We guard depots, business parks and car parks at night, and build our own field equipment. Staff for foot patrols are short, so we want an unmanned wheeled patrol robot, 50 a year.

1. It follows set routes by itself on asphalt, gravel and short grass, over 60 mm speed humps, at up to 7.5 km/h.
2. Fully loaded, it climbs 12 % without a time limit and 20 % on short ramps.
3. It carries 50 kg of optional equipment. On each side it has lockable, rainproof stowage for a kit of 300 x 200 x 70 mm.
4. It passes gates 1.4 m wide and barriers 2.2 m high, parks in a bay 2.2 m long and turns round on a road 7 m wide. Our trailer takes 500 kg, load included.
5. One charge lasts an eight-hour shift, half of it standing watch. Our chargers give 48 V, 20 A.
6. Daylight and thermal cameras look from at least 1.5 m up, all round without unwinding, and from 45 degrees down to straight up, at 60 degrees a second round and 40 up and down.
7. If it drives into a person, it stops before anything rigid reaches them. It can be stopped by hand from either side, holds on a ramp without power, and can be freed by hand and pushed.
8. People will step on whatever sticks out in front or behind: 1,000 N downward, in line with a wheel, must bend nothing for good.
9. It works all year in rain and spray, up to 40 °C. Battery and electrics are reached without lifting the body off.
10. It costs at most 35,000 euros to build, with 10,000 euros for all tooling. Our shop cuts, folds, welds and machines metal; it has no moulds or press dies, and two fitters assemble.

The designer's answer:

**Pushing 500 kg over grass**

I size the drive at the trailer's limit, 500 kg or 4.9 kN. With 5 % rolling resistance, the long slope asks for 4.9 x (0.12 + 0.05) = 0.83 kN and the short ramp for 1.2 kN.

Skid steering needs no steering gear, but to turn on the spot each side must push against the other with about 0.7 x 4.9 / 2 x 1.1 / 1.42 = 1.33 kN, where 1.42 m is the diagonal between the wheels. That is more than the long slope takes, it tears the grass, and it needs a second drive. The 7 m road lets me steer the front wheels instead, and the price aim favours one motor on a bought transaxle over four hub motors. A 2 kW motor gives 6.4 N m x 40 x 0.92 = 235 N m, or 0.88 kN at the 534 mm tyres, and 1.79 kN at its 13 N m peak. The axle turns at 75 rpm, which is 7.5 km/h, and is rated for 600 N m. The wheels are stock 21 x 10-10 turf wheels.

The front wheels hang on double wishbones with about 50 mm of travel each way. The rear axle rides on a welded swing arm. All four corners use the same bought coil-over damper.

Turning a loaded front wheel at standstill takes about 0.7 x 1.23 kN x 90 mm = 77 N m. At full lock the two steering arms have levers of only 63 and 83 mm, so the rack needs 2.2 kN. A 37 N m worm servo on a pinion of 13.5 mm pitch radius gives 2.7 kN.

The frame is welded from 40 x 40 x 2 mm S235 tube. The 48 V, 80 Ah battery lies low between the axles, where it can slide out sideways.

**Stopping for a shin, and being stood on**

A sprung bumper bar would give way softly, but its pivots would have to carry a standing person. I make the bar rigid and put the softness into a bought contact edge with 32 mm of travel. Within 2 m of anything the robot must go no faster than 0.15 m/s; the model below still allows 0.3 m/s until 0.6 m away.

Hydraulic discs on all four wheels do the normal braking. They need current, so they can't hold a parked robot. A spring-applied brake on the motor does that: 12 N m x 40 = 480 N m, or 1.8 kN at the tyres, against 0.96 kN on the 20 % ramp. It also closes on every emergency stop, 30 ms after the signal. A latching hand lever frees it for pushing, and a switch on the lever keeps the robot from starting while it is latched.

For the step, 1,000 N in line with a wheel lies well outside the bumper's two arms, so the nearer arm carries 2.7 kN. Its 5 mm S355 web is 45 mm high at the weakest place, 110 mm behind the load: 175 MPa, without counting its flange. The S235 stub tubes behind the arms see about 180 MPa in bending and twist together.

The rear bumper hangs on one post. If the robot backs into a wall at peak thrust, 1.79 kN on a 440 mm lever gives 215 MPa in that post, almost its yield. Two flat stays to the floor frame take that push instead.

**Cameras on a mast, not on the tower**

The cameras need height, and the obvious seat is the tower's lid. But that is 2 mm sheet on a welded shell, which would shake the picture. So a mast of four 25 mm square tubes stands inside the tower and carries the head alone. The lid floats round it under a foam ring.

A slip ring lets the head turn endlessly. Two self-locking worm motors drive 20-tooth pinions on 60-tooth wheels: 30 rpm becomes 60 degrees a second, and 20 rpm becomes 40. Tilt has 10 N m. If the 8 kg head's centre of mass lies 70 mm off the axis, it needs 5.5 N m. Pan has 5 N m against friction, wind and inertia.

**A shell without moulds**

Moulds for a body of this size would break the tooling budget at 50 a year. The shell is therefore made of flat facets, laser-cut, folded and corner-welded. The body, which gets knocked, is 1.5 mm DC01 steel. The tower is 2 mm 5052 aluminium, 5.4 kg/m² against 11.8, because its weight sits high. Chin and skirts are 2 mm steel. Hubs, spindles and the steering gear are turned or milled from bar, and gears are hobbed. Wheels, axle, dampers, calipers, ball joints, sensors and computers are bought.

An aluminium belly closes the electrics bay from below, with foam tape against the body's sills. Air enters through louvres high in the tower, out of the wheels' spray, climbs over a rain trap, passes the electrics and is blown out downward by two fans. The drawers run in closed, welded wells, so a leaking seal wets the kit and not the electrics.

Motor leads hang free between swing arm and equipment plate, the front brake hoses hang in a bow ahead of the wishbones, and the tilting cameras' leads pass through a hollow shaft.

**Putting it together**

The fitters weld and coat the frame, then hang steering, corners and rear axle. Belly and equipment plate go on next. The body, wired on a bench, is lowered over them and held by eight screws from below. Battery, skirts, mast, tower, bumpers, head and wheels follow. Later, five screws free a skirt so that the battery can slide out. Two deck hatches and a door in the tower's back open the electrics.

**Against the list**

1. Speed: met, 7.5 km/h. Humps: met. With the front springs bottomed and the rear ones fully extended, the bumper still clears nearly 80 mm. Finding its way: to be tested.
2. Slopes: met in thrust, 0.88 kN against 0.83 and 1.79 against 1.2. At the 434 kg of point 4 the long slope asks only 0.72 kN, which leaves room for softer ground. Grip on wet grass is to be tested, since only the rear wheels drive.
3. Payload: met in strength. 50 kg at the equipment plate's edge, all on one cross tube, is 490 N x 220 mm, or about 30 MPa in S235. The free floor is two strips of about 180 x 600 mm beside the mast, only 100 mm high under the drawers, so bulky equipment needs its own bracket, and its screw holes are drilled to suit. Stowage: met in size and lock, with trays 349 mm wide, about 230 mm of usable depth and 105 mm of height. The drawers' seals are to be tested.
4. Size: met. Width is 1,178 mm over the drawer handles, and about 1.29 m over the front tyres at full lock. Height is at most 1,991 mm, with the head tilted up. Length is 1,920 mm. Turning takes about 6.2 m. Mass: met on paper. I plan on 350 kg, but the pieces add up to 384 kg, so 434 kg loaded. That uses up about a third of the springs' bump travel.
5. Shift: missed with everything switched on. 3.84 kWh over eight hours allows 480 W. Driving half the time on asphalt takes about 180 W of it. The electrics draw up to 16.8 A x 24 V + 7.5 A x 12 V = 493 W, not the 300 W that are left, so a charge would last under six hours. What can be switched off on watch, or how much larger the battery must be, has to be worked out, and the shift then tested. Charging at 20 A takes a little over four hours.
6. View: height, ranges and speeds are met, with the lenses 1.74 m up when level and 1.67 m at 45 degrees down. A clear view all round is missed in part: at 45 degrees down, the sensor shelf and the robot's own deck hide the ground from both cameras within some 30 degrees of straight ahead. A head high enough to see over them wouldn't pass your 2.2 m barriers. Is the fixed nose camera, which sees no heat, enough there?
7. Contact: met by calculation over the width of the edges, on dry asphalt. From 0.15 m/s the robot uses 3 mm to trip the edge, 4.5 mm in delay and 3.9 mm in braking at 2.9 m/s², 11 of 32 mm. Down a 20 % ramp the slope takes 1.9 of the 2.9 m/s², and it uses 19 mm. From 0.3 m/s it would use 28 mm on the level but 57 mm down that ramp. The controller can't tell wet ground from dry either, so it must keep to 0.15 m/s everywhere within 2 m of anything. That slows the patrol: passing a gate takes about 40 s. On a wet ramp contact is missed: the rear tyres may not stop the robot at all, so there it also takes the front brakes named below, closing as fast as the rear one. Wet ground, gravel, grass and slopes are to be tested. At full lock contact is missed too: the front tyres reach about 70 mm beyond the edges, and there only lidar and rangers protect a person. Longer bars wouldn't help, since a turned wheel rolls outward past their ends. Safety-rated outdoor scanners must halt the robot before a wheel reaches anyone there; their place and cost have to be worked out. There is a stop button on each side. Hand release is met, but the robot then rolls only the way its front wheels point, since the worm gear holds the steering. Holding on a ramp: missed in the wet. The brake is strong enough, but it acts on the rear tyres only, and nose-down on a wet 20 % ramp they may slide; how far they hold is to be tested. The front wheels need spring-applied brakes with a hand release too, so that all the weight grips; their size and cost have to be worked out.
8. Step: met by calculation, about 180 MPa in S235 and an estimated 210 at most in S355. The welds are to be tested.
9. Rain and heat: to be tested.  Access: met, but the battery weighs 46 kg and takes both fitters. A lift trolley for 100 kg therefore comes with the robot. Its platform goes down to 140 mm: the battery tray's floor is drawn 172 mm up, but sinks to about 155 mm on the springs of a loaded robot, and a little further on its tyres. So the battery slides across and nobody lifts it.
10. Cost: not costed. One motor, stock wheels and folded panels serve it, and nothing needs a mould or die. The scanners, the front brakes and the battery's trolley count against it. Parts, hours and tooling must all be priced against your two limits.

One nuisance remains for the fitters. The rear discs run 0.5 mm from their calipers, and the bought axle's length can vary by slightly more, so a few robots will need a shim there.

The scanners, the front brakes, the trolley and the lower speed limit aren't in the model below yet. I release no robot until all four are worked out and added, shift and cost are settled, and you have answered the camera question.

design.py (build123d, millimetres) builds the pieces and their assembly, and ends with product, the parts list, where each made piece names the folder of its shop programs. Its other words: bodies: what moves as one, the first standing still; joins: how the copies of a body hold; joints: a tree, each at 0 in the pose drawn; stops: copies that meet at the end of a range; loops: pins that close a linkage; couples: gears, screws, belts and cables; followers: pushed along until they touch; rolls: how it runs on the floor; springs: their two ends; cables: drawn only; order: each copy with the way it comes from, and how far; show: about six seconds of the product at work; along: threaded on before the wire is fixed; bends: pressed aside as the other moves; yearly: how many are made in a year; spec: the ratings, loads, sizes and flows of such a product; drives: what moves each axis; tools: tool points with their payload; unit: two parts of one bought reducer or screw. Part 1 of 6:

FILE: design.py
"""Four-wheeled security patrol robot. x: its left, y: rearward from the front axle, z: up from the floor."""
import functools
import math
from collections import defaultdict
from contextlib import contextmanager

from build123d import *


SIDES = (1, -1)  # left, right
LEFT, RIGHT, BACK, FRONT, UP, DOWN = (1, 0, 0), (-1, 0, 0), (0, 1, 0), (0, -1, 0), (0, 0, 1), (0, 0, -1)
ON_BASE, UNDER = (Align.CENTER, Align.CENTER, Align.MIN), (Align.CENTER, Align.CENTER, Align.MAX)
CLEAR = {3: 3.4, 4: 4.5, 5: 5.5, 6: 6.6, 8: 9, 10: 11, 12: 12.3}  # clearance holes; M12 bolts hold the pivots' sleeves
PITCH = {3: 0.5, 4: 0.7, 5: 0.8, 6: 1, 8: 1.25, 10: 1.5, 12: 1.75, 16: 2, 20: 2.5}
CLINCH = {4: (5.4, 7.9, 2), 5: (6.4, 8.7, 2), 6: (8.7, 11, 4), 8: (10.5, 12.7, 5.5)}  # hole, body, height
KEY_GRIP = 0.03  # a keyseat is this much narrower than its key, P9
SEAM = 0.05  # each plate stands back this far from a welded corner

# Main sizes
TRACK, WHEELBASE, TYRE_R, TYRE_W = 894, 1100, 267, 244
HEAD_Y, TILT_Z = 800, 1749
PAN, TILT = -50, 7


# ---------------------------------------------------------------- modelling helpers
def sin(a):
    return math.sin(math.radians(a))


def cos(a):
    return math.cos(math.radians(a))


def tan(a):
    return math.tan(math.radians(a))


def between(a, b, key, value):
    """The point on the line a-b whose coordinate number key has that value."""
    f = (value - a[key]) / (b[key] - a[key])
    return tuple(p + f * (q - p) for p, q in zip(a, b))


def opposite(points):
    return [(-p[0], *p[1:]) for p in points]


def across(*half):
    """A symmetric outline from its left half."""
    return [*half, *opposite(half[::-1])]


def grid(w, h, x=0, y=0):
    return [(x + a * w / 2, y + b * h / 2) for a in SIDES for b in SIDES]


def pair(w, x=0, y=0):
    return [(x - w / 2, y), (x + w / 2, y)]


def ring(d, count, start=0):
    return [(d / 2 * cos(start + 360 * k / count), d / 2 * sin(start + 360 * k / count)) for k in range(count)]


def shifted(points, by):
    return [(x + by[0], y + by[1]) for x, y in points]


def facing(origin, out, x=None):
    """A plane at origin that looks along out; unless given, its x is level."""
    out = Vector(out).normalized()
    level = Vector(UP).cross(out)
    return Plane(origin, x or (level if level.length > 1e-6 else LEFT), out)


def normal_of(points):
    p = [Vector(q) for q in points]
    return sum(((a - p[0]).cross(b - p[0]) for a, b in zip(p, p[1:])), Vector()).normalized()


def on_facet(facet, near, out, x=None):
    """The plane on a facet's outer face, at the point nearest to near."""
    n = normal_of(facet)
    n *= math.copysign(1, n.dot(Vector(out)))
    return facing(Vector(near) - n * n.dot(Vector(near) - Vector(facet[0])), n, x)


def twin(plane):
    """The same place on the other side of the robot."""
    flip = lambda v: Vector(-v.X, v.Y, v.Z)
    return Plane(flip(plane.origin), -flip(plane.x_dir), flip(plane.z_dir))


def both(plane):
    return [plane, twin(plane)]


def handed(place, flip="x"):
    """A left-hand place and the matching right-hand one, for a piece that is symmetric in its own x, y or z."""
    place = place if isinstance(place, Plane) else Plane(place)
    return [place.location, twin(place).location * Rot(0, 180 * (flip == "z"), 180 * (flip == "y"))]


def turned_over(facet, out, t):
    """Where a flat plate goes to serve on the other side of the robot."""
    mid = on_facet(facet, facet[0], out).offset(-t / 2)
    other = twin(mid)
    return Plane(other.origin, -other.x_dir, -other.z_dir).location * mid.location.inverse()


def holes(plane, points, d, depth, mode=Mode.SUBTRACT):
    """Round holes from the plane inward."""
    with BuildSketch(plane) as s:
        with Locations(*points):
            Circle(d / 2)
    extrude(s.sketch, amount=-depth, mode=mode)


def tapped(plane, points, m, depth):
    """Blind threads, with the tap drill three pitches deeper."""
    holes(plane, points, m, depth)
    holes(plane, points, round(m - PITCH[m], 1), depth + 3 * PITCH[m])


def rounds(plane, points, d, height):
    """Round bosses from the plane outward."""
    holes(plane, points, d, -height, Mode.ADD)


def block(plane, w, h, height, r=0, at=((0, 0),), mode=Mode.ADD):
    """Rectangular pads with round corners, from the plane outward."""
    with BuildSketch(plane) as s:
        with Locations(*at):
            if 2 * r >= max(w, h):
                Circle(r)
            elif 2 * r >= min(w, h):
                SlotOverall(max(w, h), min(w, h), rotation=0 if w > h else 90)
            elif r:
                RectangleRounded(w, h, r)
            else:
                Rectangle(w, h)
    extrude(s.sketch, amount=height, mode=mode)


def window(plane, w, h, depth, r=0, at=((0, 0),)):
    block(plane, w, h, -depth, r, at, Mode.SUBTRACT)


def prism(plane, outline, height, r=0, mode=Mode.ADD):
    """An outline with round corners, extruded from the plane."""
    with BuildSketch(plane) as s:
        Polygon(*(outline if normal_of(outline).Z > 0 else outline[::-1]), align=None)
        if r:
            fillet(s.vertices(), r)
    extrude(s.sketch, amount=height, dir=plane.z_dir, mode=mode)


def lathe(profile, mode=Mode.ADD):
    """Revolves (diameter, z) about Z; a third number chamfers that corner."""
    points = []
    for before, here, after in zip([profile[-1], *profile], profile, [*profile[1:], profile[0]]):
        a, b, c = (Vector(p[0] / 2, p[1]) for p in (before, here, after))
        points += [b + (a - b).normalized() * here[2], b + (c - b).normalized() * here[2]] if len(here) > 2 else [b]
    with BuildSketch(Plane.XZ) as s:
        Polygon(*[(p.X, p.Y) for p in points], align=None)
    revolve(s.sketch, Axis.Z, mode=mode)


def hexagon(plane, flats, height, mode=Mode.ADD):
    with BuildSketch(plane) as s:
        RegularPolygon(flats / 2, 6, major_radius=False)
    extrude(s.sketch, amount=height, mode=mode)


def box_tube(length, size, wall):
    """Square tube along X, about its middle."""
    block(Plane.YZ.offset(-length / 2), size, size, length, 2 * wall)
    window(Plane.YZ.offset(length / 2), size - 2 * wall, size - 2 * wall, length, wall)


def keyway(plane, bore, key, length):
    """The keyway of a hub, toward the plane's x."""
    window(plane, bore / 2 + key[1] / 2, key[0], length, at=[(bore / 4 + key[1] / 4, 0)])


def keyseat(plane, key, depth, at=((0, 0),)):
    window(plane, key[2], key[0] - KEY_GRIP, depth, (key[0] - KEY_GRIP) / 2, at)


def tooth_gaps(plane, module, teeth, width, backlash):
    """Cuts involute gaps of 20 degrees into a blank; a tooth stands on the plane's x."""
    pitch = module * teeth / 2
    base, root, tip = pitch * cos(20), pitch - 1.25 * module, pitch + 1.05 * module
    involute = lambda r: math.tan(a := math.acos(min(base / r, 1))) - a
    half_gap = lambda r: math.pi / (2 * teeth) + backlash / (2 * pitch) + involute(r) - involute(pitch)
    flank = [(r * math.cos(half_gap(r)), r * math.sin(half_gap(r))) for r in (max(base, root), pitch, tip)]
    foot, below = (root * math.cos(half_gap(root)), root * math.sin(half_gap(root))), lambda q: (q[0], -q[1])
    with BuildSketch(mode=Mode.PRIVATE) as gap:
        with BuildLine():
            ThreePointArc(*flank)
            ThreePointArc(*map(below, flank))
            Polyline(*[flank[0]] * (base > root), foot, below(foot), *[below(flank[0])] * (base > root))
            Polyline(flank[2], (tip + module, 0), below(flank[2]))
        make_face()
    with BuildSketch(plane) as s:
        with PolarLocations(0, teeth, 180 / teeth):
            add(gap.sketch)
    extrude(s.sketch, amount=width, mode=Mode.SUBTRACT)


def sides_of(points):
    return list(zip(points, [*points[1:], points[0]]))


def stand_back(a, b, n, t, neighbours):
    """How far the square-cut edge a-b stands back so that it just meets the plates that it is welded to."""
    along, mid, back = (b - a).normalized(), (a + b) / 2, 0
    inward = n.cross(along)
    for other in neighbours:
        m = normal_of(other)
        if max(abs(m.dot(p - other[0])) for p in (a, b)) > 0.01:
            continue
        for way in (m.cross(along), -m.cross(along)):
            probe = mid + way * 0.5
            winding = sum(math.atan2(m.dot((p - probe).cross(q - probe)), (p - probe).dot(q - probe)) for p, q in sides_of(other))
            if abs(winding) > 3 and way.dot(inward) < 0.9999:
                angle = math.acos(max(way.dot(inward), -1))
                corner = any((mid - p).cross((q - p).normalized()).length < 0.01 for p, q in sides_of(other))
                reach = t / math.tan(angle / 2 if corner else angle) if way.dot(n) < -1e-6 else 0
                back = max(back, max(reach, 0) + SEAM)
    return back


def fold(facets, out, t, welded_to=(), r=None):
    """A folded blank. facets are outlines on its outer face, the first looking along out; each further one is bent from an earlier one at their common edge."""
    r = r or t
    faces, bends, backs = [], [], {}
    for k, facet in enumerate(facets):
        p = [Vector(q) for q in facet]
        if k == 0:
            faces.append(p if normal_of(p).dot(Vector(out)) > 0 else p[::-1])
            continue
        j, i, p, m = next((j, i, q, m) for j, f in enumerate(faces) for i, (a, b) in enumerate(sides_of(f)) for q in (p, p[::-1])
                          for m, (c, d) in enumerate(sides_of(q)) if (a - d).length + (b - c).length < 0.01)
        faces.append(p)
        (a, b), n0, n1 = sides_of(faces[j])[i], normal_of(faces[j]), normal_of(p)
        angle, convex = n0.get_angle(n1), n0.cross(n1).dot(b - a) > 0
        backs[j, i] = backs[k, m] = (r + t * convex) * tan(angle / 2)
        bends.append((j, i, k, m, angle, convex))
    neighbours, ends = [*faces, *([Vector(q) for q in f] for f in welded_to)], {}
    for k, face in enumerate(faces):
        n, lines, outline = normal_of(face), [], []
        for i, (a, b) in enumerate(sides_of(face)):
            back = backs[k, i] if (k, i) in backs else stand_back(a, b, n, t, neighbours)
            lines.append((a, (b - a).normalized(), back))
        for i, (corner, v, back) in enumerate(lines):
            _, u, last = lines[i - 1]
            p, q, turn = corner + n.cross(u) * last, corner + n.cross(v) * back, n.dot(u.cross(v))
            meet = [p + u * (n.dot((q - p).cross(v)) / turn)] if abs(turn) > min(max(abs(back - last) / 6, 0.001), 0.3) or u.dot(v) < 0 else [p, q][:1 + ((p - q).length > 0.01)]
            ends[k, (i - 1) % len(face), 1], ends[k, i, 0] = meet[0], meet[-1]
            outline += meet
        plane = facing(face[0], n)
        prism(plane, [tuple(plane.to_local_coords(p))[:2] for p in outline], -t)
    for j, i, k, m, angle, convex in bends:
        n, a = normal_of(faces[j]), ends[j, i, 0]
        along = (ends[j, i, 1] - a).normalized()
        start, end = max(0, along.dot(ends[k, m, 1] - a)), min(along.dot(p - a) for p in (ends[j, i, 1], ends[k, m, 0]))
        radial = n if convex else -n
        axis = Plane(a + along * (start if convex else end) - radial * (r + t * convex), radial, along if convex else -along)
        with BuildSketch(axis) as s:
            with BuildLine():
                inside, outside = (CenterArc((0, 0), radius, 0, angle) for radius in (r, r + t))
                Line(inside @ 0, outside @ 0)
                Line(inside @ 1, outside @ 1)
            make_face()
        extrude(s.sketch, amount=end - start, dir=axis.z_dir)


def mirrored(part):
    with BuildPart() as p:
        add(mirror(part, Plane.YZ, mode=Mode.PRIVATE))
    return p.part


# ---------------------------------------------------------------- body shell: welded from folded steel
BODY_T, HULL_T, TOWER_T = 1.5, 2, 2
BODY_X, DECK_X, SKIRT_X, NOSE_X, TAIL_X = 550, 480, 495, 265, 400  # half widths
NOSE_Y, FLANK_SEAM_Y, FLANK_END_Y, TAIL_Y = -255, 832, 1170, 1300
DECK_Z, SHOULDER_Z, NOSE_TOP_Z, NOSE_CREASE_Z, WAIST_Z, SILL_Z, NOSE_LOW_Z = 1012, 965, 950, 790, 760, 709, 580
NOSE_RAKE, SILL_W, LIP_W, FLANK_BEND = 30, 48, 32, 4
CROSS_Y = (120, 340, 750, 900)  # the cross tubes that carry the body
BODY_BOLT_X, BODY_BOLT_HOLE = 466, 14  # the body floats 3 each way until its screws are drawn up


def cheek(x, z):
    """The cheeks stand upright, at 45 degrees in plan."""
    return (x, NOSE_Y + x - NOSE_X, z)


def tail_cheek(x, z):
    return (*between((BODY_X, FLANK_END_Y), (TAIL_X, TAIL_Y), 0, x), z)


def on_slope(x, y):
    return (x, *between(cheek(NOSE_X, NOSE_TOP_Z)[1:], cheek(DECK_X, DECK_Z)[1:], 0, y))


def flank(front, rear):
    """Side, shoulder, undercut and sill between two ends, each a function of x and z."""
    strip = lambda a, b: [front(*a), front(*b), rear(*b), rear(*a)]
    sill = [front(SKIRT_X, SILL_Z), rear(SKIRT_X, SILL_Z)]
    return [strip((BODY_X, WAIST_Z), (BODY_X, SHOULDER_Z)), strip((BODY_X, SHOULDER_Z), (DECK_X, DECK_Z)), strip((BODY_X, WAIST_Z), (SKIRT_X, SILL_Z)),
            [*sill, *[(SKIRT_X - SILL_W, y - s * SILL_W * (abs(y - FLANK_SEAM_Y) > 1), z) for s, (_, y, z) in zip(SIDES, sill[::-1])]]]


NOSE_LOW = cheek(NOSE_X + NOSE_RAKE, NOSE_LOW_Z)
NOSE = [across(cheek(NOSE_X, NOSE_TOP_Z), cheek(NOSE_X, NOSE_CREASE_Z)), across(cheek(NOSE_X, NOSE_CREASE_Z), NOSE_LOW),
        across(NOSE_LOW, (NOSE_LOW[0], NOSE_LOW[1] + LIP_W, NOSE_LOW_Z))]
CHEEK = [cheek(NOSE_X, NOSE_TOP_Z), cheek(DECK_X, DECK_Z), cheek(BODY_X, SHOULDER_Z), cheek(BODY_X, WAIST_Z), cheek(SKIRT_X, SILL_Z),
         cheek(*between((BODY_X, WAIST_Z), (SKIRT_X, SILL_Z), 1, NOSE_LOW_Z)), NOSE_LOW, cheek(NOSE_X, NOSE_CREASE_Z)]
DECK = [across(cheek(DECK_X, DECK_Z), (DECK_X, FLANK_END_Y, DECK_Z)), across(cheek(DECK_X, DECK_Z), cheek(NOSE_X, NOSE_TOP_Z)),
        across((DECK_X, FLANK_END_Y, DECK_Z), tail_cheek(TAIL_X, SHOULDER_Z))]
FRONT_FLANK = flank(cheek, lambda x, z: (x, FLANK_SEAM_Y, z))
REAR_FLANK = flank(lambda x, z: (x, FLANK_SEAM_Y, z), lambda x, z: (x, FLANK_END_Y, z) if z > WAIST_Z else tail_cheek(x, z))
TAIL_CORNER = [[tail_cheek(x, z) for x, z in ((BODY_X, SHOULDER_Z), (BODY_X, WAIST_Z), (SKIRT_X, SILL_Z), (TAIL_X, SILL_Z), (TAIL_X, SHOULDER_Z))],
               [tail_cheek(BODY_X, SHOULDER_Z), tail_cheek(TAIL_X, SHOULDER_Z), (DECK_X, FLANK_END_Y, DECK_Z)]]
TAIL = [across(tail_cheek(TAIL_X, SHOULDER_Z), tail_cheek(TAIL_X, SILL_Z)), across(tail_cheek(TAIL_X, SILL_Z), (TAIL_X, TAIL_Y - LIP_W, SILL_Z))]

BAY_X, BAY_Y, PLINTH_LOW_Z = 135, 65, 1098
GASKET_T, GASKET_W, GASKET_GAP = 3, 8, 2  # foam gaskets: free thickness, width, and as squeezed
BONNET_FOOT, BONNET_REAR = on_slope(232, NOSE_Y + 4), (BAY_X, BAY_Y - GASKET_GAP, PLINTH_LOW_Z)
BONNET_BROW = (*between(BONNET_FOOT, BONNET_REAR, 1, -160)[:2], 1044)
BONNET = [across(BONNET_BROW, BONNET_REAR), across(BONNET_BROW, BONNET_FOOT), across(BONNET_REAR, (*BONNET_REAR[:2], DECK_Z))]  # its back wall is welded to the deck
BONNET_SIDE = [BONNET_FOOT, BONNET_BROW, BONNET_REAR, (*BONNET_REAR[:2], DECK_Z), (*between(BONNET_FOOT, BONNET_REAR, 1, DECK[0][0][1])[:2], DECK_Z)]

RISER_Y, RISER_L, RISER_TOP_L, RISER_X, RISER_TOP_X, RISER_Z, RISER_KNEE_Z = 792, 240, 174, 280, 440, 1097, 1042  # the probes' pedestals
RISER_FOOT = between((DECK_X, DECK_Z), (BODY_X, SHOULDER_Z), 0, BODY_X - 8)
RISER_KNEE_X = between((RISER_TOP_X, RISER_Z), RISER_FOOT, 1, RISER_KNEE_Z)[0]


def riser_end(s):
    top, low = RISER_Y + s * RISER_TOP_L / 2, RISER_Y + s * RISER_L / 2
    brow, knee = [(RISER_X, top, RISER_Z), (RISER_TOP_X, top, RISER_Z)], [(RISER_KNEE_X, low, RISER_KNEE_Z), (RISER_X, low, RISER_KNEE_Z)]
    return [brow + knee, knee + [(RISER_X, low, DECK_Z), (DECK_X, low, DECK_Z), (RISER_FOOT[0], low, RISER_FOOT[1])]]


RISER_A, RISER_B = riser_end(-1), riser_end(1)
RISER = [RISER_A[0][:2] + RISER_B[0][1::-1], *RISER_A, *RISER_B]
RISER_INNER = [RISER_A[1][2], RISER_A[0][3], RISER_A[0][0], RISER_B[0][0], RISER_B[0][3], RISER_B[1][2]]
RISER_OUTER = [RISER_A[1][4], RISER_A[0][2], RISER_A[0][1], RISER_B[0][1], RISER_B[0][2], RISER_B[1][4]]
HALF_SHELL = [CHEEK, *FRONT_FLANK, *REAR_FLANK, *TAIL_CORNER, BONNET_SIDE]
SHELL = [*NOSE, *DECK, *TAIL, *BONNET, *HALF_SHELL, *map(opposite, HALF_SHELL), *RISER, RISER_INNER, RISER_OUTER]

# Fittings on the shell: each seat is a plane on the outer face
LAMP_HOLE = 10  # for a lamp's lead
HEADLAMP, STRIP_LAMP, DOME_LAMP, FLASHER = (98, 66, 60), (222, 28, 170), (46, 46, 28), (78, 48, 50)  # length, width, screw pitch
HEADLAMP_AT = both(facing((184, NOSE_Y, 892), FRONT))
STRIP_AT = both(on_facet(CHEEK, cheek(412, 869), LEFT, Vector(cos(22) * cos(45), cos(22) * sin(45), sin(22))))
DOME_AT = both(on_facet(DECK[1], on_slope(309, -68), UP))
DOWN_SHOULDER = Vector(BODY_X - DECK_X, 0, SHOULDER_Z - DECK_Z)
SHOULDER_MID = ((BODY_X + DECK_X) / 2, (SHOULDER_Z + DECK_Z) / 2)
RED_FLASHER_AT = both(on_facet(FRONT_FLANK[1], (SHOULDER_MID[0] - 2, 300, SHOULDER_MID[1]), UP, DOWN_SHOULDER))
BLUE_FLASHER_AT = both(on_facet(RISER_OUTER, (494, RISER_Y, 1028), UP, Vector(RISER_FOOT[0] - RISER_TOP_X, 0, RISER_FOOT[1] - RISER_Z)))
RESET_AT = both(on_facet(FRONT_FLANK[1], (SHOULDER_MID[0], 480, SHOULDER_MID[1]), UP))
STOP_AT = both(on_facet(REAR_FLANK[1], (SHOULDER_MID[0], 1030, SHOULDER_MID[1]), UP))
TAIL_LAMP_AT = both(facing((260, TAIL_Y, 900), BACK))
CALL_AT = on_facet(BONNET[1], (0, -206, 996), UP)
BUTTON_HOLE, CALL_HOLE, AERIAL_HOLE = 16.2, 22.3, 8.2
AERIAL_AT = [facing((x, y, DECK_Z), UP) for x, y in ((340, 1060), (400, 1030), (400, 1075), (400, 1120), (440, 1100))]
PROBE_AT, PROBE_PITCH = both(facing((362, RISER_Y, RISER_Z), UP)), 60
DEPTH_AT, DEPTH_WINDOW = facing((0, NOSE_Y, 909), FRONT), (96, 30)
PANE_T, DEPTH_STUD_L = 3, 16  # a pane is bonded behind the depth camera's window
SONAR_PITCH, SONAR_HOLE = 33, 10
SONAR_STUDS, DEPTH_STUDS, SPEAKER_STUDS, FAN_STUDS = 80, 128, 88, 105 * math.sqrt(2)  # flush clinch studs under the paint
NOSE_SONAR_AT = both(facing((184, NOSE_Y, 816), FRONT))
FLANK_SONAR_AT = [*both(facing((BODY_X, 144, 865), LEFT)), *both(facing((BODY_X, 1077, 865), LEFT))]
TAIL_SONAR_AT = both(facing((260, TAIL_Y, 816), BACK))
SPEAKER_AT = both(on_facet(NOSE[1], (193, -242, 699), FRONT))
GRILLE = [(0, 0), *ring(16, 6), *ring(32, 12), *ring(48, 18)]
RECESS_AT, RECESS, RECESS_DEPTH = on_facet(NOSE[1], (0, -244, 713), FRONT), (204, 122), 60
BEZEL_WINDOW, BEZEL_DEPTH = (164, 108), 5
TAIL_CAMERA_AT, CHARGE_AT, ISOLATOR_AT = (facing((x, TAIL_Y, z), BACK) for x, z in ((0, 900), (90, 790), (-90, 790)))
DRAWER_Y, DRAWER_Z, DRAWER_W, DRAWER_H = 608, 871, 412, 146
DRAWER_AT = facing((BODY_X, DRAWER_Y, DRAWER_Z), LEFT)
VENT = [(196, 100), (400, 100), (400, 600), (196, 490)]  # the deck's vent covers in plan
VENT_SCREWS, VENT_RISE = [(x, y) for x in (209, 387) for y in (187, 405)], 16
VENT_SLOTS, VENT_SLOT_W, VENT_SLOT_Y = ((240, 425), (298, 465), (356, 520)), 20, 160  # x and rear end of each
DECK_TOP = Plane.XY.offset(DECK_Z)
HATCH = [(200, 108), (396, 108), (396, 590), (200, 485)]  # service hatches under the vent covers
HATCH_WAY, HATCH_WAY_AT = (148, 320), (298, 296)  # the opening to the electrics
HATCH_Z = DECK_Z + GASKET_GAP + TOWER_T
VENT_GAP = DECK_Z + VENT_RISE - HATCH_Z  # the covers shade the hatches, and air passes under them
TOWER_WAY, BAY_WAY = (432, 390, 793), (236, 440, 330)  # width, length and middle of the deck's openings to the electrics
FOOT_STRIPS, FOOT_STRIP, FOOT_SCREWS = [(232, 794), (BAY_X, 296)], (30, 400, 4), [(16, k * 142) for k in (-1, 0, 1)]  # the tower's outside flanges: inner edge and middle
TOWER_SCREWS = [(s * x, y) for s in SIDES for strip in FOOT_STRIPS for x, y in shifted(FOOT_SCREWS, strip)]
NOSE_WALL_Y, BELLY_SCREWS = -164, (pair(520, 0, -148), pair(500, 0, 1286))  # the wall that closes the nose; screws of the belly's two ends
CHIN_SCREWS = [(x, NOSE_LOW[1] + 19) for x in (-250, 250)]
NOSE_DRAINS, NOSE_DRAIN = [(x, NOSE_WALL_Y - 15) for x in (-160, 0, 160)], (24, 6)  # slots in the nose's floor, in the lee of the chin


def lamp_holes(seats, size, t=BODY_T):
    for seat in seats:
        holes(seat, pair(size[2]), CLEAR[4], t)
        holes(seat, [(0, 0)], LAMP_HOLE, t)


def studded(seats, pitch, points=(), d=SONAR_HOLE):
    """Holes for a unit's two studs, and the openings that it works through."""
    for seat in seats:
        holes(seat, pair(pitch), 4, BODY_T)
        if points:
            holes(seat, points, d, BODY_T)


def make_nose():
    with BuildPart() as p:
        fold(NOSE, FRONT, BODY_T, SHELL)
        lamp_holes(HEADLAMP_AT, HEADLAMP)
        window(DEPTH_AT, *DEPTH_WINDOW, BODY_T, 15)
        window(RECESS_AT, *RECESS, BODY_T, 3)
        studded([DEPTH_AT], DEPTH_STUDS)
        studded(NOSE_SONAR_AT, SONAR_STUDS, pair(SONAR_PITCH))
        studded(SPEAKER_AT, SPEAKER_STUDS, GRILLE, 3)
        holes(facing((0, 0, NOSE_LOW_Z + BODY_T), UP), CHIN_SCREWS, CLINCH[6][0], BODY_T)
    return p.part


def make_cheek():
    with BuildPart() as p:
        fold([CHEEK], LEFT, BODY_T, SHELL)
        fillet(p.edges().sort_by(Axis.Z)[-1], 8)  # clears the deck's bend
        lamp_holes(STRIP_AT[:1], STRIP_LAMP)
    return p.part


def make_deck():
    with BuildPart() as p:
        fold(DECK, UP, BODY_T, SHELL)
        lamp_holes(DOME_AT, DOME_LAMP)
        for w, length, y in (TOWER_WAY, BAY_WAY):
            window(DECK_TOP, w, length, BODY_T, 10, [(0, y)])
        holes(on_facet(DECK[1], on_slope(0, -170), UP), [(0, 0)], 70, BODY_T)  # way to the call button
        window(DECK_TOP, 150, 130, BODY_T, 20, pair(770, 0, RISER_Y))  # way to the probes and flashers
        window(DECK_TOP, *HATCH_WAY, BODY_T, 15, [HATCH_WAY_AT, *opposite([HATCH_WAY_AT])])
        holes(DECK_TOP, VENT_SCREWS + opposite(VENT_SCREWS) + TOWER_SCREWS, CLINCH[6][0], BODY_T)
        holes(DECK_TOP, [tuple(a.origin)[:2] for a in AERIAL_AT], AERIAL_HOLE, BODY_T)
    return p.part


def sill_holes(ys):
    holes(facing((0, 0, SILL_Z + BODY_T), UP), [(BODY_BOLT_X, y) for y in ys], CLINCH[8][0], BODY_T)


@functools.cache
def make_front_flank_left():
    with BuildPart() as p:
        fold(FRONT_FLANK, LEFT, BODY_T, SHELL, FLANK_BEND)
        window(DRAWER_AT, DRAWER_W, DRAWER_H, BODY_T, 3)
        studded(FLANK_SONAR_AT[:1], SONAR_STUDS, pair(SONAR_PITCH))
        lamp_holes(RED_FLASHER_AT[:1], FLASHER)
        holes(RESET_AT[0], [(0, 0)], BUTTON_HOLE, BODY_T)
        holes(on_facet(FRONT_FLANK[1], (503, RISER_Y, 996), UP), [(0, 0)], 20, BODY_T)  # for the key, under the riser
        sill_holes(CROSS_Y[:3])
    return p.part


def make_front_flank_right():
    return mirrored(make_front_flank_left())


@functools.cache
def make_rear_flank_left():
    with BuildPart() as p:
        fold(REAR_FLANK, LEFT, BODY_T, SHELL, FLANK_BEND)
        studded(FLANK_SONAR_AT[2:3], SONAR_STUDS, pair(SONAR_PITCH))
        holes(STOP_AT[0], [(0, 0)], BUTTON_HOLE, BODY_T)
        sill_holes(CROSS_Y[3:])
    return p.part


def make_rear_flank_right():
    return mirrored(make_rear_flank_left())


@functools.cache
def make_tail_corner_left():
    with BuildPart() as p:
        fold(TAIL_CORNER, BACK, BODY_T, SHELL)
    return p.part


def make_tail_corner_right():
    return mirrored(make_tail_corner_left())


def make_tail():
    with BuildPart() as p:
        fold(TAIL, BACK, BODY_T, SHELL)
        lamp_holes(TAIL_LAMP_AT, STRIP_LAMP)
        studded(TAIL_SONAR_AT, SONAR_STUDS, pair(SONAR_PITCH))
        for seat in (TAIL_CAMERA_AT, CHARGE_AT, ISOLATOR_AT):
            holes(seat, [(0, 0)], CALL_HOLE, BODY_T)
        holes(Plane.XY.offset(SILL_Z + BODY_T), BELLY_SCREWS[1], CLINCH[6][0], BODY_T)
    return p.part


def in_cheek(y, gap=SEAM):
    """The point in plan that keeps that gap from the left cheek's inner face."""
    return (NOSE_X + y - NOSE_Y - (BODY_T + gap) / cos(45), y)


def make_nose_floor():
    """Closes the nose below and behind, up to the sills."""
    wide, (narrow, bend_y), lip_x = in_cheek(NOSE_WALL_Y - BODY_T)[0], in_cheek(NOSE_WALL_Y - 2 * BODY_T - 0.5), NOSE_LOW[0] + SEAM
    wall = across(*[(x, NOSE_WALL_Y, z) for x, z in ((narrow, NOSE_LOW_Z), (narrow, NOSE_LOW_Z + 4), (wide, NOSE_LOW_Z + 6), (wide, SILL_Z - SEAM))])
    floor = across(*[(x, y, NOSE_LOW_Z) for x, y in ((narrow, NOSE_WALL_Y), (narrow, bend_y), (lip_x + 3, bend_y + lip_x + 3 - narrow), (lip_x, bend_y + lip_x + 3 - narrow), (lip_x, NOSE_LOW[1] + LIP_W + SEAM))])
    with BuildPart() as p:
        fold([wall, floor], BACK, BODY_T)
        window(Plane.XY.offset(NOSE_LOW_Z + BODY_T), *NOSE_DRAIN, BODY_T, NOSE_DRAIN[1] / 2, NOSE_DRAINS)
    return p.part


def make_front_sill():
    """Carries the flanks' sills on along the cheeks and across the nose."""
    corner_y = cheek(SKIRT_X, SILL_Z)[1] - 2 * SEAM
    mitre = lambda inward: (SKIRT_X - inward, corner_y + inward)
    with BuildPart() as p:
        prism(Plane.XY.offset(SILL_Z), across(in_cheek(NOSE_WALL_Y - BODY_T), in_cheek(corner_y - 1), mitre(4), mitre(SILL_W), in_cheek(NOSE_WALL_Y + 36, SILL_W)), BODY_T)
        holes(Plane.XY.offset(SILL_Z + BODY_T), BELLY_SCREWS[0], CLINCH[6][0], BODY_T)
    return p.part


def make_bonnet():
    with BuildPart() as p:
        fold(BONNET, UP, BODY_T, SHELL)
        holes(CALL_AT, [(0, 0)], CALL_HOLE, BODY_T)
    return p.part


def make_bonnet_seal():
    """Foam tape up both sides and along the top of the bonnet's back wall, drawn at its free thickness."""
    w, h = 2 * (BAY_X - 3), PLINTH_LOW_Z - DECK_Z - 4
    with BuildPart() as p:
        block(Plane.XY, w, h, GASKET_T, at=[(0, h / 2)])
        window(Plane.XY.offset(GASKET_T), w - 2 * GASKET_W, 2 * (h - GASKET_W), GASKET_T)
    return p.part


def make_bonnet_side():
    with BuildPart() as p:
        fold([BONNET_SIDE], LEFT, BODY_T, SHELL)
    return p.part


def make_riser():
    with BuildPart() as p:
        fold(RISER, UP, BODY_T, SHELL)
        lamp_holes(PROBE_AT[:1], (0, 0, PROBE_PITCH))
    return p.part


def make_riser_inner():
    with BuildPart() as p:
        fold([RISER_INNER], RIGHT, BODY_T, SHELL)
    return p.part


def make_riser_outer():
    with BuildPart() as p:
        fold([RISER_OUTER], LEFT, BODY_T, SHELL)
        lamp_holes(BLUE_FLASHER_AT[:1], FLASHER)
    return p.part


@functools.cache
def make_vent_cover_left():
    top = DECK_Z + VENT_RISE + TOWER_T
    lid = [(*q, top) for q in VENT]
    with BuildPart() as p:
        fold([lid, lid[:2] + [(*q, DECK_Z + 3) for q in VENT[1::-1]]], UP, TOWER_T)
        holes(Plane.XY.offset(top), VENT_SCREWS, CLEAR[6], TOWER_T)
        for x, end in VENT_SLOTS:
            window(Plane.XY.offset(top), VENT_SLOT_W, end - VENT_SLOT_Y, TOWER_T, 2, [(x, (end + VENT_SLOT_Y) / 2)])
    return p.part


def make_vent_cover_right():
    return mirrored(make_vent_cover_left())


def make_hatch():
    top = Plane.XY.offset(TOWER_T / 2)
    with BuildPart() as p:
        prism(top, HATCH, -TOWER_T, 6)
        holes(top, VENT_SCREWS, CLEAR[6], TOWER_T)
    return p.part


def gasket(w, h, r):
    """A frame of closed-cell foam round an opening, drawn at its free thickness."""
    with BuildPart() as p:
        block(Plane.XY, w + 2 * GASKET_W, h + 2 * GASKET_W, GASKET_T, r + GASKET_W)
        window(Plane.XY.offset(GASKET_T), w, h, GASKET_T, r)
    return p.part


def make_hatch_gasket():
    return gasket(*HATCH_WAY, 15)


def make_depth_gasket():
    """Keeps dust and stray light from between pane and camera."""
    return gasket(*DEPTH_WINDOW, DEPTH_WINDOW[1] / 2)


def make_rain_cap():
    """The white plate that shuts a vent cover's slots from below."""
    with BuildPart() as p:
        prism(Plane.XY.offset(-TOWER_T / 2), [(218, 140), (378, 140), (378, 560), (218, 470)], TOWER_T, 5)
    return p.part


def make_recess():
    """The black box in which the nose camera sits."""
    w, h = RECESS[0] / 2 + BODY_T, RECESS[1] / 2 + BODY_T
    back = [(a * w, b * h, -RECESS_DEPTH) for a, b in ((1, 1), (-1, 1), (-1, -1), (1, -1))]
    with BuildPart() as p:
        fold([back, *[[a, b, (*b[:2], -BODY_T), (*a[:2], -BODY_T)] for a, b in sides_of(back)]], DOWN, BODY_T)
        lamp_holes([Plane.XY.offset(BODY_T - RECESS_DEPTH)], DOME_LAMP)
    return p.part


def make_recess_bezel():
    """Its round corners let the recess drain."""
    with BuildPart() as p:
        block(Plane.XY, RECESS[0] - 2 * SEAM, RECESS[1] - 2 * SEAM, -BODY_T, 8)
        window(Plane.XY, *BEZEL_WINDOW, BODY_T, 18)
    return p.part


# Side drawers, about the middle of their fronts; z points outward
SLIDE_H, SLIDE_L, SLIDE_T, DRAWER_TRAVEL = 35, 250, 12.7, 200
TRAY_W, TRAY_L, TRAY_SPAN, HANDLE_PITCH = 352, 248, (-50, 35), 110
WELL_W, WELL_H, WELL_L = TRAY_W + 2 * SLIDE_T, 114, SLIDE_L + 10  # a welded box, which shuts the drawer off from the electrics
WELL_X = WELL_W / 2 + BODY_T
SLIDE_SCREWS, TRAY_SCREWS = (40, 220), (70, 190)  # back from the front
DRAWER_SEAL, REBATE, GUTTER = 10, 7, 3  # the seal is squeezed to the rebate's depth; rain runs round it and out under the front
FRAME_DEPTH = REBATE + 2 * BODY_T
LOCK, LOCK_PITCH, LOCK_STROKE = (70, 60, 30), 54, 6  # behind the well, where it is also let go by hand
STRIKER_D, STRIKER_HEAD, CATCH_Z, CATCH_PLAY, LOCK_BOLT = 8, 16, 12, 0.4, (16, 16, 4)  # the bolt drops behind the striker's head, this deep in the lock


def make_drawer_frame():
    """A shallow pan behind the flank's opening; its floor is the seal's land."""
    land = [(x, y, -FRAME_DEPTH) for x, y in across(*grid(DRAWER_W + 2 * BODY_T, DRAWER_H + 2 * BODY_T)[:2])]
    with BuildPart() as p:
        fold([land, *[[a, b, (*b[:2], -BODY_T), (*a[:2], -BODY_T)] for a, b in sides_of(land)]], DOWN, BODY_T)
        window(Plane.XY.offset(BODY_T - FRAME_DEPTH), WELL_W, WELL_H, BODY_T, 2)
    return p.part


def make_drawer_well():
    back = across((WELL_X, WELL_H / 2, -WELL_L), (WELL_X, -WELL_H / 2, -WELL_L))
    side = back[:2] + [(WELL_X, b * WELL_H / 2, -FRAME_DEPTH) for b in (-1, 1)]
    with BuildPart() as p:
        fold([back, side, opposite(side)], DOWN, BODY_T)
        holes(Plane((WELL_X, 0, 0), DOWN, LEFT), [(z, 0) for z in SLIDE_SCREWS], CLEAR[4], 2 * WELL_X)
        holes(Plane.XY.offset(BODY_T - WELL_L), pair(LOCK_PITCH), CLEAR[4], BODY_T)
        holes(Plane.XY.offset(BODY_T - WELL_L), [(0, 0)], STRIKER_HEAD + 4, BODY_T)
    return p.part


def make_well_plate():
    """The well's roof and its floor."""
    with BuildPart() as p:
        block(Plane.XY, 2 * WELL_X, WELL_L - FRAME_DEPTH, BODY_T, 1)
    return p.part


def make_drawer_front():
    with BuildPart() as p:
        block(Plane.XY, DRAWER_W - 3, DRAWER_H - 3, -BODY_T, 2)
        holes(Plane.XY, pair(HANDLE_PITCH), CLEAR[4], BODY_T)
    return p.part


def make_drawer_seal():  # drawn square and solid, at its free height
    back, w, h = Plane.XY.offset(-BODY_T), DRAWER_W - 2 * GUTTER, DRAWER_H - 2 * GUTTER
    with BuildPart() as p:
        block(back, w, h, -DRAWER_SEAL, DRAWER_SEAL + 4)
        window(back, w - 2 * DRAWER_SEAL, h - 2 * DRAWER_SEAL, DRAWER_SEAL, 4)
    return p.part


def make_drawer_tray():
    low, top = TRAY_SPAN
    floor = across((TRAY_W / 2, low, -BODY_T), (TRAY_W / 2, low, -TRAY_L))
    with BuildPart() as p:
        fold([floor, *[[a, b, (b[0], top, b[2]), (a[0], top, a[2])] for a, b in sides_of(floor)[:3]]], FRONT, BODY_T)
        holes(Plane((TRAY_W / 2, 0, 0), DOWN, LEFT), [(z, 0) for z in TRAY_SCREWS], CLEAR[4], TRAY_W)
        holes(Plane.XY.offset(BODY_T - TRAY_L), [(0, 0)], CLEAR[STRIKER_D], BODY_T)
    return p.part


MAT_T = 6  # filter mats behind the vent slots


def make_tower_filter():
    with BuildPart() as p:
        block(Plane.XY, LOUVRE[0] + 24, TOWER_MAT_H, -MAT_T, 5, [(0, LOUVRE_SILL + WEEP + TOWER_MAT_H / 2)])
    return p.part


def make_chin_filter():
    with BuildPart() as p:
        block(Plane.XY, CHIN_SLOT[0] + 20, 5 * CHIN_SLOT_PITCH + 12, -MAT_T, 5)
    return p.part


# ---------------------------------------------------------------- tower and sensor bay: welded from folded aluminium
TOWER_Z, TOWER_CHAMFER = 1580, 20
TOWER_FOOT, TOWER_TOP = (232, 555, 1030), (186, 678, 940)  # half width, front, rear
SHELF_Z, SHELF_LIP_Z, BAY_ROOF_Z, BAY_BACK_Y = 1356, 1312, 1270, 315
PLINTH_X, PLINTH_Y, PLINTH_Z = 93, 73, 1174
LIDAR_Y, LIDAR_D, LIDAR_H, LIDAR_PINS = 128, 102, 81, 76
DUCT_X, DUCT_Y = 37, 290
HOOD_X, HOOD_TOP_X, HOOD_Z, HOOD_EAVE_Z, HOOD_BROW_Z, HOOD_END_Y, HOOD_FOOT_Y = 86, 67, 1500, 1483, 1446, 460, 200
HOOD_SCREWS = [(s * 101, y) for s in SIDES for y in (225, 330, 435)]
CAMERA_Z, CAMERA_SCREWS = 1412, grid(104, 60, 0, 130)
GNSS_AT = facing((0, 100, HOOD_Z), UP)
SHELF_WAY, LIDAR_WAY_Y = (0, 380), 140  # for the leads of camera, aerial and lidar
SHELF_LEADS = [(0, -6, 5), (0, 8, 3)]  # x, y and diameter of the camera's and the aerial's lead in the shelf's grommet
FOOT_W = 38  # flanges that stand on the deck


def tower_ring(size, z):
    x, front, rear = size
    return [(x - TOWER_CHAMFER, front, z), (x, front + TOWER_CHAMFER, z), (x, rear - TOWER_CHAMFER, z), (x - TOWER_CHAMFER, rear, z)]


LOW_RING, TOP_RING = tower_ring(TOWER_FOOT, DECK_Z), tower_ring(TOWER_TOP, TOWER_Z)


def tower_wall(a, b, inward):
    """Front or back, with its two corner facets and its foot."""
    corner = [LOW_RING[a], LOW_RING[b], TOP_RING[b], TOP_RING[a]]
    x, y, z = LOW_RING[a]
    return [across(LOW_RING[a], TOP_RING[a]), corner, opposite(corner), across(LOW_RING[a], (x - 10, y + inward * FOOT_W, z))]


TOWER_FRONT, TOWER_BACK = tower_wall(0, 1, 1), tower_wall(3, 2, -1)
TOWER_SIDE, TOWER_LID = [LOW_RING[1], LOW_RING[2], TOP_RING[2], TOP_RING[1]], across(*TOP_RING)
LOUVRE_AT, LOUVRE, LOUVRE_PITCH = on_facet(TOWER_SIDE, (202, 812, 1378), LEFT), (160, 17), 28
LOUVRE_SILL, TOWER_MAT_H, WEEP = -2 * LOUVRE_PITCH - LOUVRE[1] / 2, 140, 4  # the mat ends this far above the lowest slot's sill, where the rain runs out again
TRAP_W, TRAP_DEPTH, TRAP_TOP, TRAP_FALL, TRAP_FLANGE = 192, 50, 110, 20, 15  # the rain trap behind each louvre; its floor falls outward by so many degrees
SHELF_END = (BAY_X, between(LOW_RING[0], TOP_RING[0], 2, SHELF_Z)[1], SHELF_Z)
BAY_SIDE = [(BAY_X, BAY_Y, DECK_Z), (BAY_X, TOWER_FOOT[1], DECK_Z), SHELF_END, (BAY_X, BAY_Y, SHELF_Z), (BAY_X, BAY_Y, SHELF_LIP_Z),
            (BAY_X, BAY_BACK_Y, BAY_ROOF_Z), (BAY_X, BAY_BACK_Y, PLINTH_LOW_Z), (BAY_X, BAY_Y, PLINTH_LOW_Z)]
SHELF = [across(*BAY_SIDE[2:4]), across(*BAY_SIDE[3:5])]
BAY_BACK = [across(*BAY_SIDE[4:6]), across(*BAY_SIDE[5:7])]
BAY_FRONT = [across(BAY_SIDE[7], BAY_SIDE[0]), across(BAY_SIDE[0], (BAY_X, BAY_Y + FOOT_W, DECK_Z))]
PLINTH_EDGE = [(PLINTH_X, PLINTH_Y, PLINTH_Z), (PLINTH_X, BAY_BACK_Y, PLINTH_Z)]
PLINTH = [across(*PLINTH_EDGE), across(PLINTH_EDGE[0], BAY_SIDE[7]), PLINTH_EDGE + BAY_SIDE[6:], opposite(PLINTH_EDGE + BAY_SIDE[6:])]
MIC_AT = on_facet(PLINTH[1], (0, 69, 1139), FRONT)
DUCT_EDGE = [(DUCT_X, DUCT_Y, PLINTH_Z), (DUCT_X, *between(BAY_SIDE[4], BAY_SIDE[5], 1, DUCT_Y)[1:])]
DUCT_SIDE = DUCT_EDGE + [(DUCT_X, *between(BAY_SIDE[4], BAY_SIDE[5], 1, BAY_BACK_Y - 4)[1:]), (DUCT_X, BAY_BACK_Y, BAY_ROOF_Z - 4), (DUCT_X, BAY_BACK_Y, PLINTH_Z)]
DUCT = [across(*DUCT_EDGE), DUCT_SIDE, opposite(DUCT_SIDE)]
TOWER = [*TOWER_FRONT, *TOWER_BACK, TOWER_SIDE, opposite(TOWER_SIDE), TOWER_LID, BAY_SIDE, opposite(BAY_SIDE), *SHELF, *BAY_BACK, *BAY_FRONT, *PLINTH]
HOOD_Y = BAY_Y + 1
HOOD_HALF = [[(HOOD_TOP_X, HOOD_Y, HOOD_Z), (HOOD_TOP_X, HOOD_END_Y - 30, HOOD_Z), (HOOD_X, HOOD_END_Y, HOOD_EAVE_Z), (HOOD_X, HOOD_Y, HOOD_EAVE_Z)],
             [(HOOD_X, y, z) for y, z in ((HOOD_Y, HOOD_EAVE_Z), (HOOD_END_Y, HOOD_EAVE_Z), (HOOD_END_Y, SHELF_Z + TOWER_T), (HOOD_FOOT_Y, SHELF_Z + TOWER_T),
                                          (HOOD_FOOT_Y, 1399), (148, HOOD_BROW_Z), (HOOD_Y, HOOD_BROW_Z))],
             [(x, y, SHELF_Z + TOWER_T) for x, y in ((HOOD_X, HOOD_FOOT_Y), (HOOD_X, HOOD_END_Y), (HOOD_X + 26, HOOD_END_Y), (HOOD_X + 26, HOOD_FOOT_Y))]]
HOOD = [across(*HOOD_HALF[0][:2]), *HOOD_HALF, *map(opposite, HOOD_HALF)]
HOOD_BROW = across(*[(x, HOOD_Y, z) for x, z in ((HOOD_TOP_X, HOOD_Z), (HOOD_X, HOOD_EAVE_Z), (HOOD_X, HOOD_BROW_Z), (59, HOOD_BROW_Z), (59, 1478))])
HOOD_END = [across(HOOD_HALF[1][1], HOOD_HALF[1][2]), across(*HOOD_HALF[0][1:3])]
HEAD_BOLTS, HEAD_CABLE_HOLE = ring(164, 4, 45), 48
HEAD_GAP, HEAD_GASKET_T, HEAD_SHIM_D, HEAD_FLOAT = 4, 6, 16, 3  # the head stands on the mast alone; the lid floats between them, under a foam ring
HEAD_Z = TOWER_Z + HEAD_GAP
DOOR_AT, DOOR_WAY = on_facet(TOWER_BACK[0], (0, 986, 1290), BACK), (250, 400)  # the service door in the tower's back
DOOR_SCREWS = [*grid(DOOR_WAY[0] + 42, 300), *pair(DOOR_WAY[0] + 42), *[(0, s * (DOOR_WAY[1] / 2 + 21)) for s in SIDES]]


def make_tower_front():
    with BuildPart() as p:
        fold(TOWER_FRONT, FRONT, TOWER_T, [*TOWER, DECK[0]])
    return p.part


def make_tower_back():
    with BuildPart() as p:
        fold(TOWER_BACK, BACK, TOWER_T, [*TOWER, DECK[0]])
        window(DOOR_AT, *DOOR_WAY, TOWER_T, 15)
        holes(DOOR_AT, DOOR_SCREWS, CLINCH[6][0], TOWER_T)
    return p.part


def make_tower_door():
    with BuildPart() as p:
        block(Plane.XY, DOOR_WAY[0] + 66, DOOR_WAY[1] + 66, TOWER_T, 12)
        holes(Plane.XY.offset(TOWER_T), DOOR_SCREWS, CLEAR[6], TOWER_T)
    return p.part


def make_door_gasket():
    return gasket(*DOOR_WAY, 15)


def make_tower_foot():
    w, length, t = FOOT_STRIP
    with BuildPart() as p:
        block(Plane.XY, w - SEAM, length, t, 2, [((w + SEAM) / 2, 0)])
        holes(Plane.XY.offset(t), FOOT_SCREWS, 7.5, t)  # wide, for a welded tower's scatter
    return p.part


def make_tower_side():
    with BuildPart() as p:
        fold([TOWER_SIDE], LEFT, TOWER_T, [*TOWER, DECK[0]])
        window(LOUVRE_AT, *LOUVRE, TOWER_T, 2, [(0, k * LOUVRE_PITCH) for k in range(-2, 3)])
    return p.part

def make_rain_trap():
    """On the tower's inner face, about the louvre. The air must climb over its back; the rain can't. The mat is changed through its open top."""
    x, low, z = TRAP_W / 2, LOUVRE_SILL - 1, -TOWER_T
    top, knee, sill, mouth = (x, TRAP_TOP, -TRAP_DEPTH), (x, low + (TRAP_DEPTH + z) * tan(TRAP_FALL), -TRAP_DEPTH), (x, low, z), (x, TRAP_TOP, z)
    side, flange = [top, knee, sill, mouth], [sill, mouth, (x + TRAP_FLANGE, TRAP_TOP, z), (x + TRAP_FLANGE, low, z)]
    with BuildPart() as p:
        fold([across(top, knee), side, opposite(side), across(knee, sill), flange, opposite(flange), across(sill, (x, low - TRAP_FLANGE, z))], DOWN, TOWER_T)
    return p.part


def make_tower_lid():
    top = facing((0, HEAD_Y, TOWER_Z), UP)
    with BuildPart() as p:
        fold([TOWER_LID], UP, TOWER_T, TOWER)
        holes(top, HEAD_BOLTS, HEAD_SHIM_D + 2 * HEAD_FLOAT, TOWER_T)
        holes(top, [(0, 0)], HEAD_CABLE_HOLE, TOWER_T)
    return p.part


def make_bay_side():
    with BuildPart() as p:
        fold([BAY_SIDE], LEFT, TOWER_T, TOWER)
    return p.part


def make_shelf():
    top = Plane.XY.offset(SHELF_Z)
    with BuildPart() as p:
        fold(SHELF, UP, TOWER_T, TOWER)
        holes(top, HOOD_SCREWS + CAMERA_SCREWS, CLINCH[5][0], TOWER_T)
        holes(top, [SHELF_WAY], 30, TOWER_T)
    return p.part


def make_bay_back():
    with BuildPart() as p:
        fold(BAY_BACK, DOWN, TOWER_T, TOWER)
    return p.part


def make_bay_front():
    with BuildPart() as p:
        fold(BAY_FRONT, FRONT, TOWER_T, TOWER)
    return p.part


def make_plinth():
    top = facing((0, LIDAR_Y, PLINTH_Z), UP)
    with BuildPart() as p:
        fold(PLINTH, UP, TOWER_T, TOWER)
        holes(MIC_AT, pair(34) + pair(102), 5.5, TOWER_T)
        holes(top, [(0, 0)], CLEAR[6], TOWER_T)
        holes(top, pair(LIDAR_PINS), 4.2, TOWER_T)
        holes(top, [(0, LIDAR_WAY_Y)], 12, TOWER_T)
    return p.part


def make_duct():
    with BuildPart() as p:
        fold(DUCT, FRONT, TOWER_T, TOWER)
    return p.part


def make_hood():
    with BuildPart() as p:
        fold(HOOD, UP, TOWER_T, [HOOD_BROW, *HOOD_END])
        holes(Plane.XY.offset(SHELF_Z + TOWER_T), HOOD_SCREWS, CLEAR[5], TOWER_T)
        lamp_holes([GNSS_AT], DOME_LAMP, TOWER_T)
    return p.part


def make_hood_brow():
    with BuildPart() as p:
        fold([HOOD_BROW], FRONT, TOWER_T, HOOD)
    return p.part


def make_hood_end():
    with BuildPart() as p:
        fold(HOOD_END, BACK, TOWER_T, HOOD)
    return p.part


# ---------------------------------------------------------------- black hull: chin and skirts
FLOOR_Z, FLOOR_Y = 170, (410, 705)  # underside of the frame; the battery bay's cross tubes
CHIN_Y, CHIN_X, CHIN_BROW, CHIN_KNEE_Z, CHIN_LOW_Z = -260, 100, (203, 516), 292, 176
HORN_Y, HORN_CAP_Y = -222, -212
HORN_BOLTS = grid(52, 28, 0, 221)  # four M10 of class 10.9 to each bumper arm; the lower ones stand clear of its bend
CHIN_TOP = (NOSE_LOW[0], NOSE_LOW[1], NOSE_LOW_Z)
CHIN_B, CHIN_K, CHIN_L = (CHIN_BROW[0], CHIN_Y, CHIN_BROW[1]), (CHIN_X, CHIN_Y, CHIN_KNEE_Z), (CHIN_X, CHIN_Y, CHIN_LOW_Z)
CHIN_WING = [CHIN_TOP, CHIN_B, CHIN_K, tuple(on_facet([CHIN_TOP, CHIN_B, CHIN_K], (CHIN_TOP[0], -214, 531), FRONT).origin)]
CHIN_RELIEF = [(CHIN_X - dx, CHIN_Y, CHIN_KNEE_Z - dz) for dx, dz in ((6, 0), (6, 3), (0, 3))]
CHIN_RETURN = [CHIN_RELIEF[2], CHIN_L, (CHIN_X, -150, CHIN_LOW_Z), (CHIN_X, -150, CHIN_RELIEF[2][2])]
CHIN = [across(CHIN_B, CHIN_K, *CHIN_RELIEF, CHIN_L), across(CHIN_B, CHIN_TOP), across(CHIN_TOP, (CHIN_TOP[0], CHIN_TOP[1] + LIP_W, NOSE_LOW_Z)), CHIN_RETURN, opposite(CHIN_RETURN)]
CHIN_VENT_AT, CHIN_SLOT, CHIN_SLOT_PITCH = facing((0, CHIN_Y, 424), FRONT), (198, 22), 29
SKIRT_Y, SKIRT_FRONT_Y, SKIRT_END_Y, ARCH_Z, SKIRT_LOW_Z = (385, 730), -12, 1005, 644, FLOOR_Z - 3.5
BELLY_T, BELLY_Z = 2, SILL_Z - GASKET_GAP  # the floor of the electrics bay lies on the frame; the body stands on it on eight steel washers
SKIRT_TOP_Z, SKIRT_FLANGE = BELLY_Z - BELLY_T, 70  # the skirts hang under the belly and carry nothing
SKIRT_SCREWS = [(436, y) for y in (60, 825, 965)]  # reached from the wheel arches; with the two below, they free a skirt for the battery
SKIRT_SIDE = [(SKIRT_X, y, z) for y, z in ((SKIRT_FRONT_Y + 40, SKIRT_TOP_Z - 6), (SKIRT_FRONT_Y + 40, SKIRT_TOP_Z), (SKIRT_END_Y, SKIRT_TOP_Z), (SKIRT_END_Y, ARCH_Z), (SKIRT_Y[1], ARCH_Z),
                                           (SKIRT_Y[1], SKIRT_LOW_Z), (SKIRT_Y[0], SKIRT_LOW_Z), (SKIRT_Y[0], 430), (110, ARCH_Z), (SKIRT_FRONT_Y, ARCH_Z), (SKIRT_FRONT_Y, SKIRT_TOP_Z - 6))]
SKIRT = [SKIRT_SIDE, *[[a, b, (SKIRT_X - w, *b[1:]), (SKIRT_X - w, *a[1:])] for (a, b), w in ((SKIRT_SIDE[1:3], SKIRT_FLANGE), (SKIRT_SIDE[5:7], SILL_W))],
         [*SKIRT_SIDE[-2:], (SKIRT_X - 70, SKIRT_FRONT_Y - 70, 648), (SKIRT_X - 70, SKIRT_FRONT_Y - 70, 600)]]


def make_chin():
    with BuildPart() as p:
        fold(CHIN, FRONT, HULL_T, [CHIN_WING, opposite(CHIN_WING)])
        window(CHIN_VENT_AT, *CHIN_SLOT, HULL_T, 2, [(0, k * CHIN_SLOT_PITCH) for k in range(-2, 3)])
        holes(Plane.XY.offset(NOSE_LOW_Z), CHIN_SCREWS, CLEAR[6], HULL_T)
        holes(Plane.YZ.offset(CHIN_X), shifted(HORN_BOLTS, (HORN_CAP_Y, 0)), CLEAR[10], 2 * CHIN_X)
    return p.part


def make_chin_wing():
    with BuildPart() as p:
        fold([CHIN_WING], FRONT, HULL_T, CHIN)
    return p.part


@functools.cache
def make_skirt_left():
    with BuildPart() as p:
        fold(SKIRT, LEFT, HULL_T)
        window(Plane.XY.offset(SKIRT_TOP_Z), CROSS_L + 2, TUBE + 8, HULL_T, 3, [(0, y) for y in CROSS_Y])  # notches for the cross tubes
        holes(Plane.XY.offset(SKIRT_TOP_Z), SKIRT_SCREWS, 7.5, HULL_T)
        holes(Plane.XY.offset(SKIRT_LOW_Z + HULL_T), [(BODY_BOLT_X, y) for y in FLOOR_Y], CLEAR[6], HULL_T)
    return p.part


def make_skirt_right():
    return mirrored(make_skirt_left())


LINER_W, REAR_LINER_W = 290, 240


def make_arch_liner():
    """Closes the front wheel's arch toward the battery."""
    low, knee, top = [(LINER_W / 2, y, z) for y, z in ((SKIRT_Y[0], FLOOR_Z + 5), SKIRT_SIDE[7][1:], SKIRT_SIDE[8][1:])]
    with BuildPart() as p:
        fold([across(low, knee), across(knee, top)], FRONT, HULL_T)
    return p.part


def make_rear_liner():
    """Keeps the rear wheel's spray off the battery."""
    with BuildPart() as p:
        block(Plane.XY, REAR_LINER_W, ARCH_Z - FLOOR_Z - 5, HULL_T, 2, [(0, (ARCH_Z + FLOOR_Z + 5) / 2)])
    return p.part


# ---------------------------------------------------------------- frame: welded square tube
TUBE, TUBE_WALL = 40, 2
LOW_Z, MID_Z, RAIL_Z, CROSS_Z = FLOOR_Z + TUBE / 2, 385, BELLY_Z - BELLY_T - 1.5 * TUBE, BELLY_Z - BELLY_T - TUBE / 2  # tube centres
LOW_X, MID_X, RAIL_X, CROSS_L = 40, 60, 160, 970
REAR_HORN_Y, HORN_CAP, HORN_CAP_T = WHEELBASE + 142, 78, 10
HORN_CAPS_Y = (HORN_CAP_Y, REAR_HORN_Y + HORN_Y - HORN_CAP_Y)
HORN_L = 2 * (CHIN_X - HULL_T - HORN_CAP_T)
LOW_SPAN, MID_SPAN, RAIL_SPAN = (HORN_Y + TUBE / 2, FLOOR_Y[0] - TUBE / 2), (-135, FLOOR_Y[0] - TUBE / 2), (-135, REAR_HORN_Y + TUBE / 2)
POST_L, TIE_L = RAIL_Z - LOW_Z - TUBE, 2 * RAIL_X - TUBE
RIVET_NUT = {6: (9, 13, 14), 8: (11, 15, 16)}  # hole, head, length
RIVET_HEAD = 1.5
PLATE_BOLT_X, SKID_Y, SKID_T = 200, (-160, 340), 3
STAY, STAY_ENDS = (30, 8), (Vector(200, FLOOR_Y[1]), Vector(65, REAR_HORN_Y))  # two flat bars under the axle back the rear bumper
BATTERY, BATTERY_BOLTS = (600, 240, 250), [*grid(630, 160)[:3], (-315, -50)]  # one bolt is offset: the pack goes in one way only
BATTERY_Y = sum(FLOOR_Y) / 2
TOW_Z, TOW_T = 300, 10


def middle(span):
    return sum(span) / 2


def make_floor_tube():
    with BuildPart() as p:
        box_tube(CROSS_L, TUBE, TUBE_WALL)
        holes(facing((0, 0, -TUBE / 2), DOWN), pair(2 * BODY_BOLT_X), RIVET_NUT[6][0], TUBE_WALL)
        holes(facing((0, 0, -TUBE / 2), DOWN), pair(2 * STAY_ENDS[0].X), RIVET_NUT[8][0], TUBE_WALL)  # for the stays; drains in the front tube
    return p.part
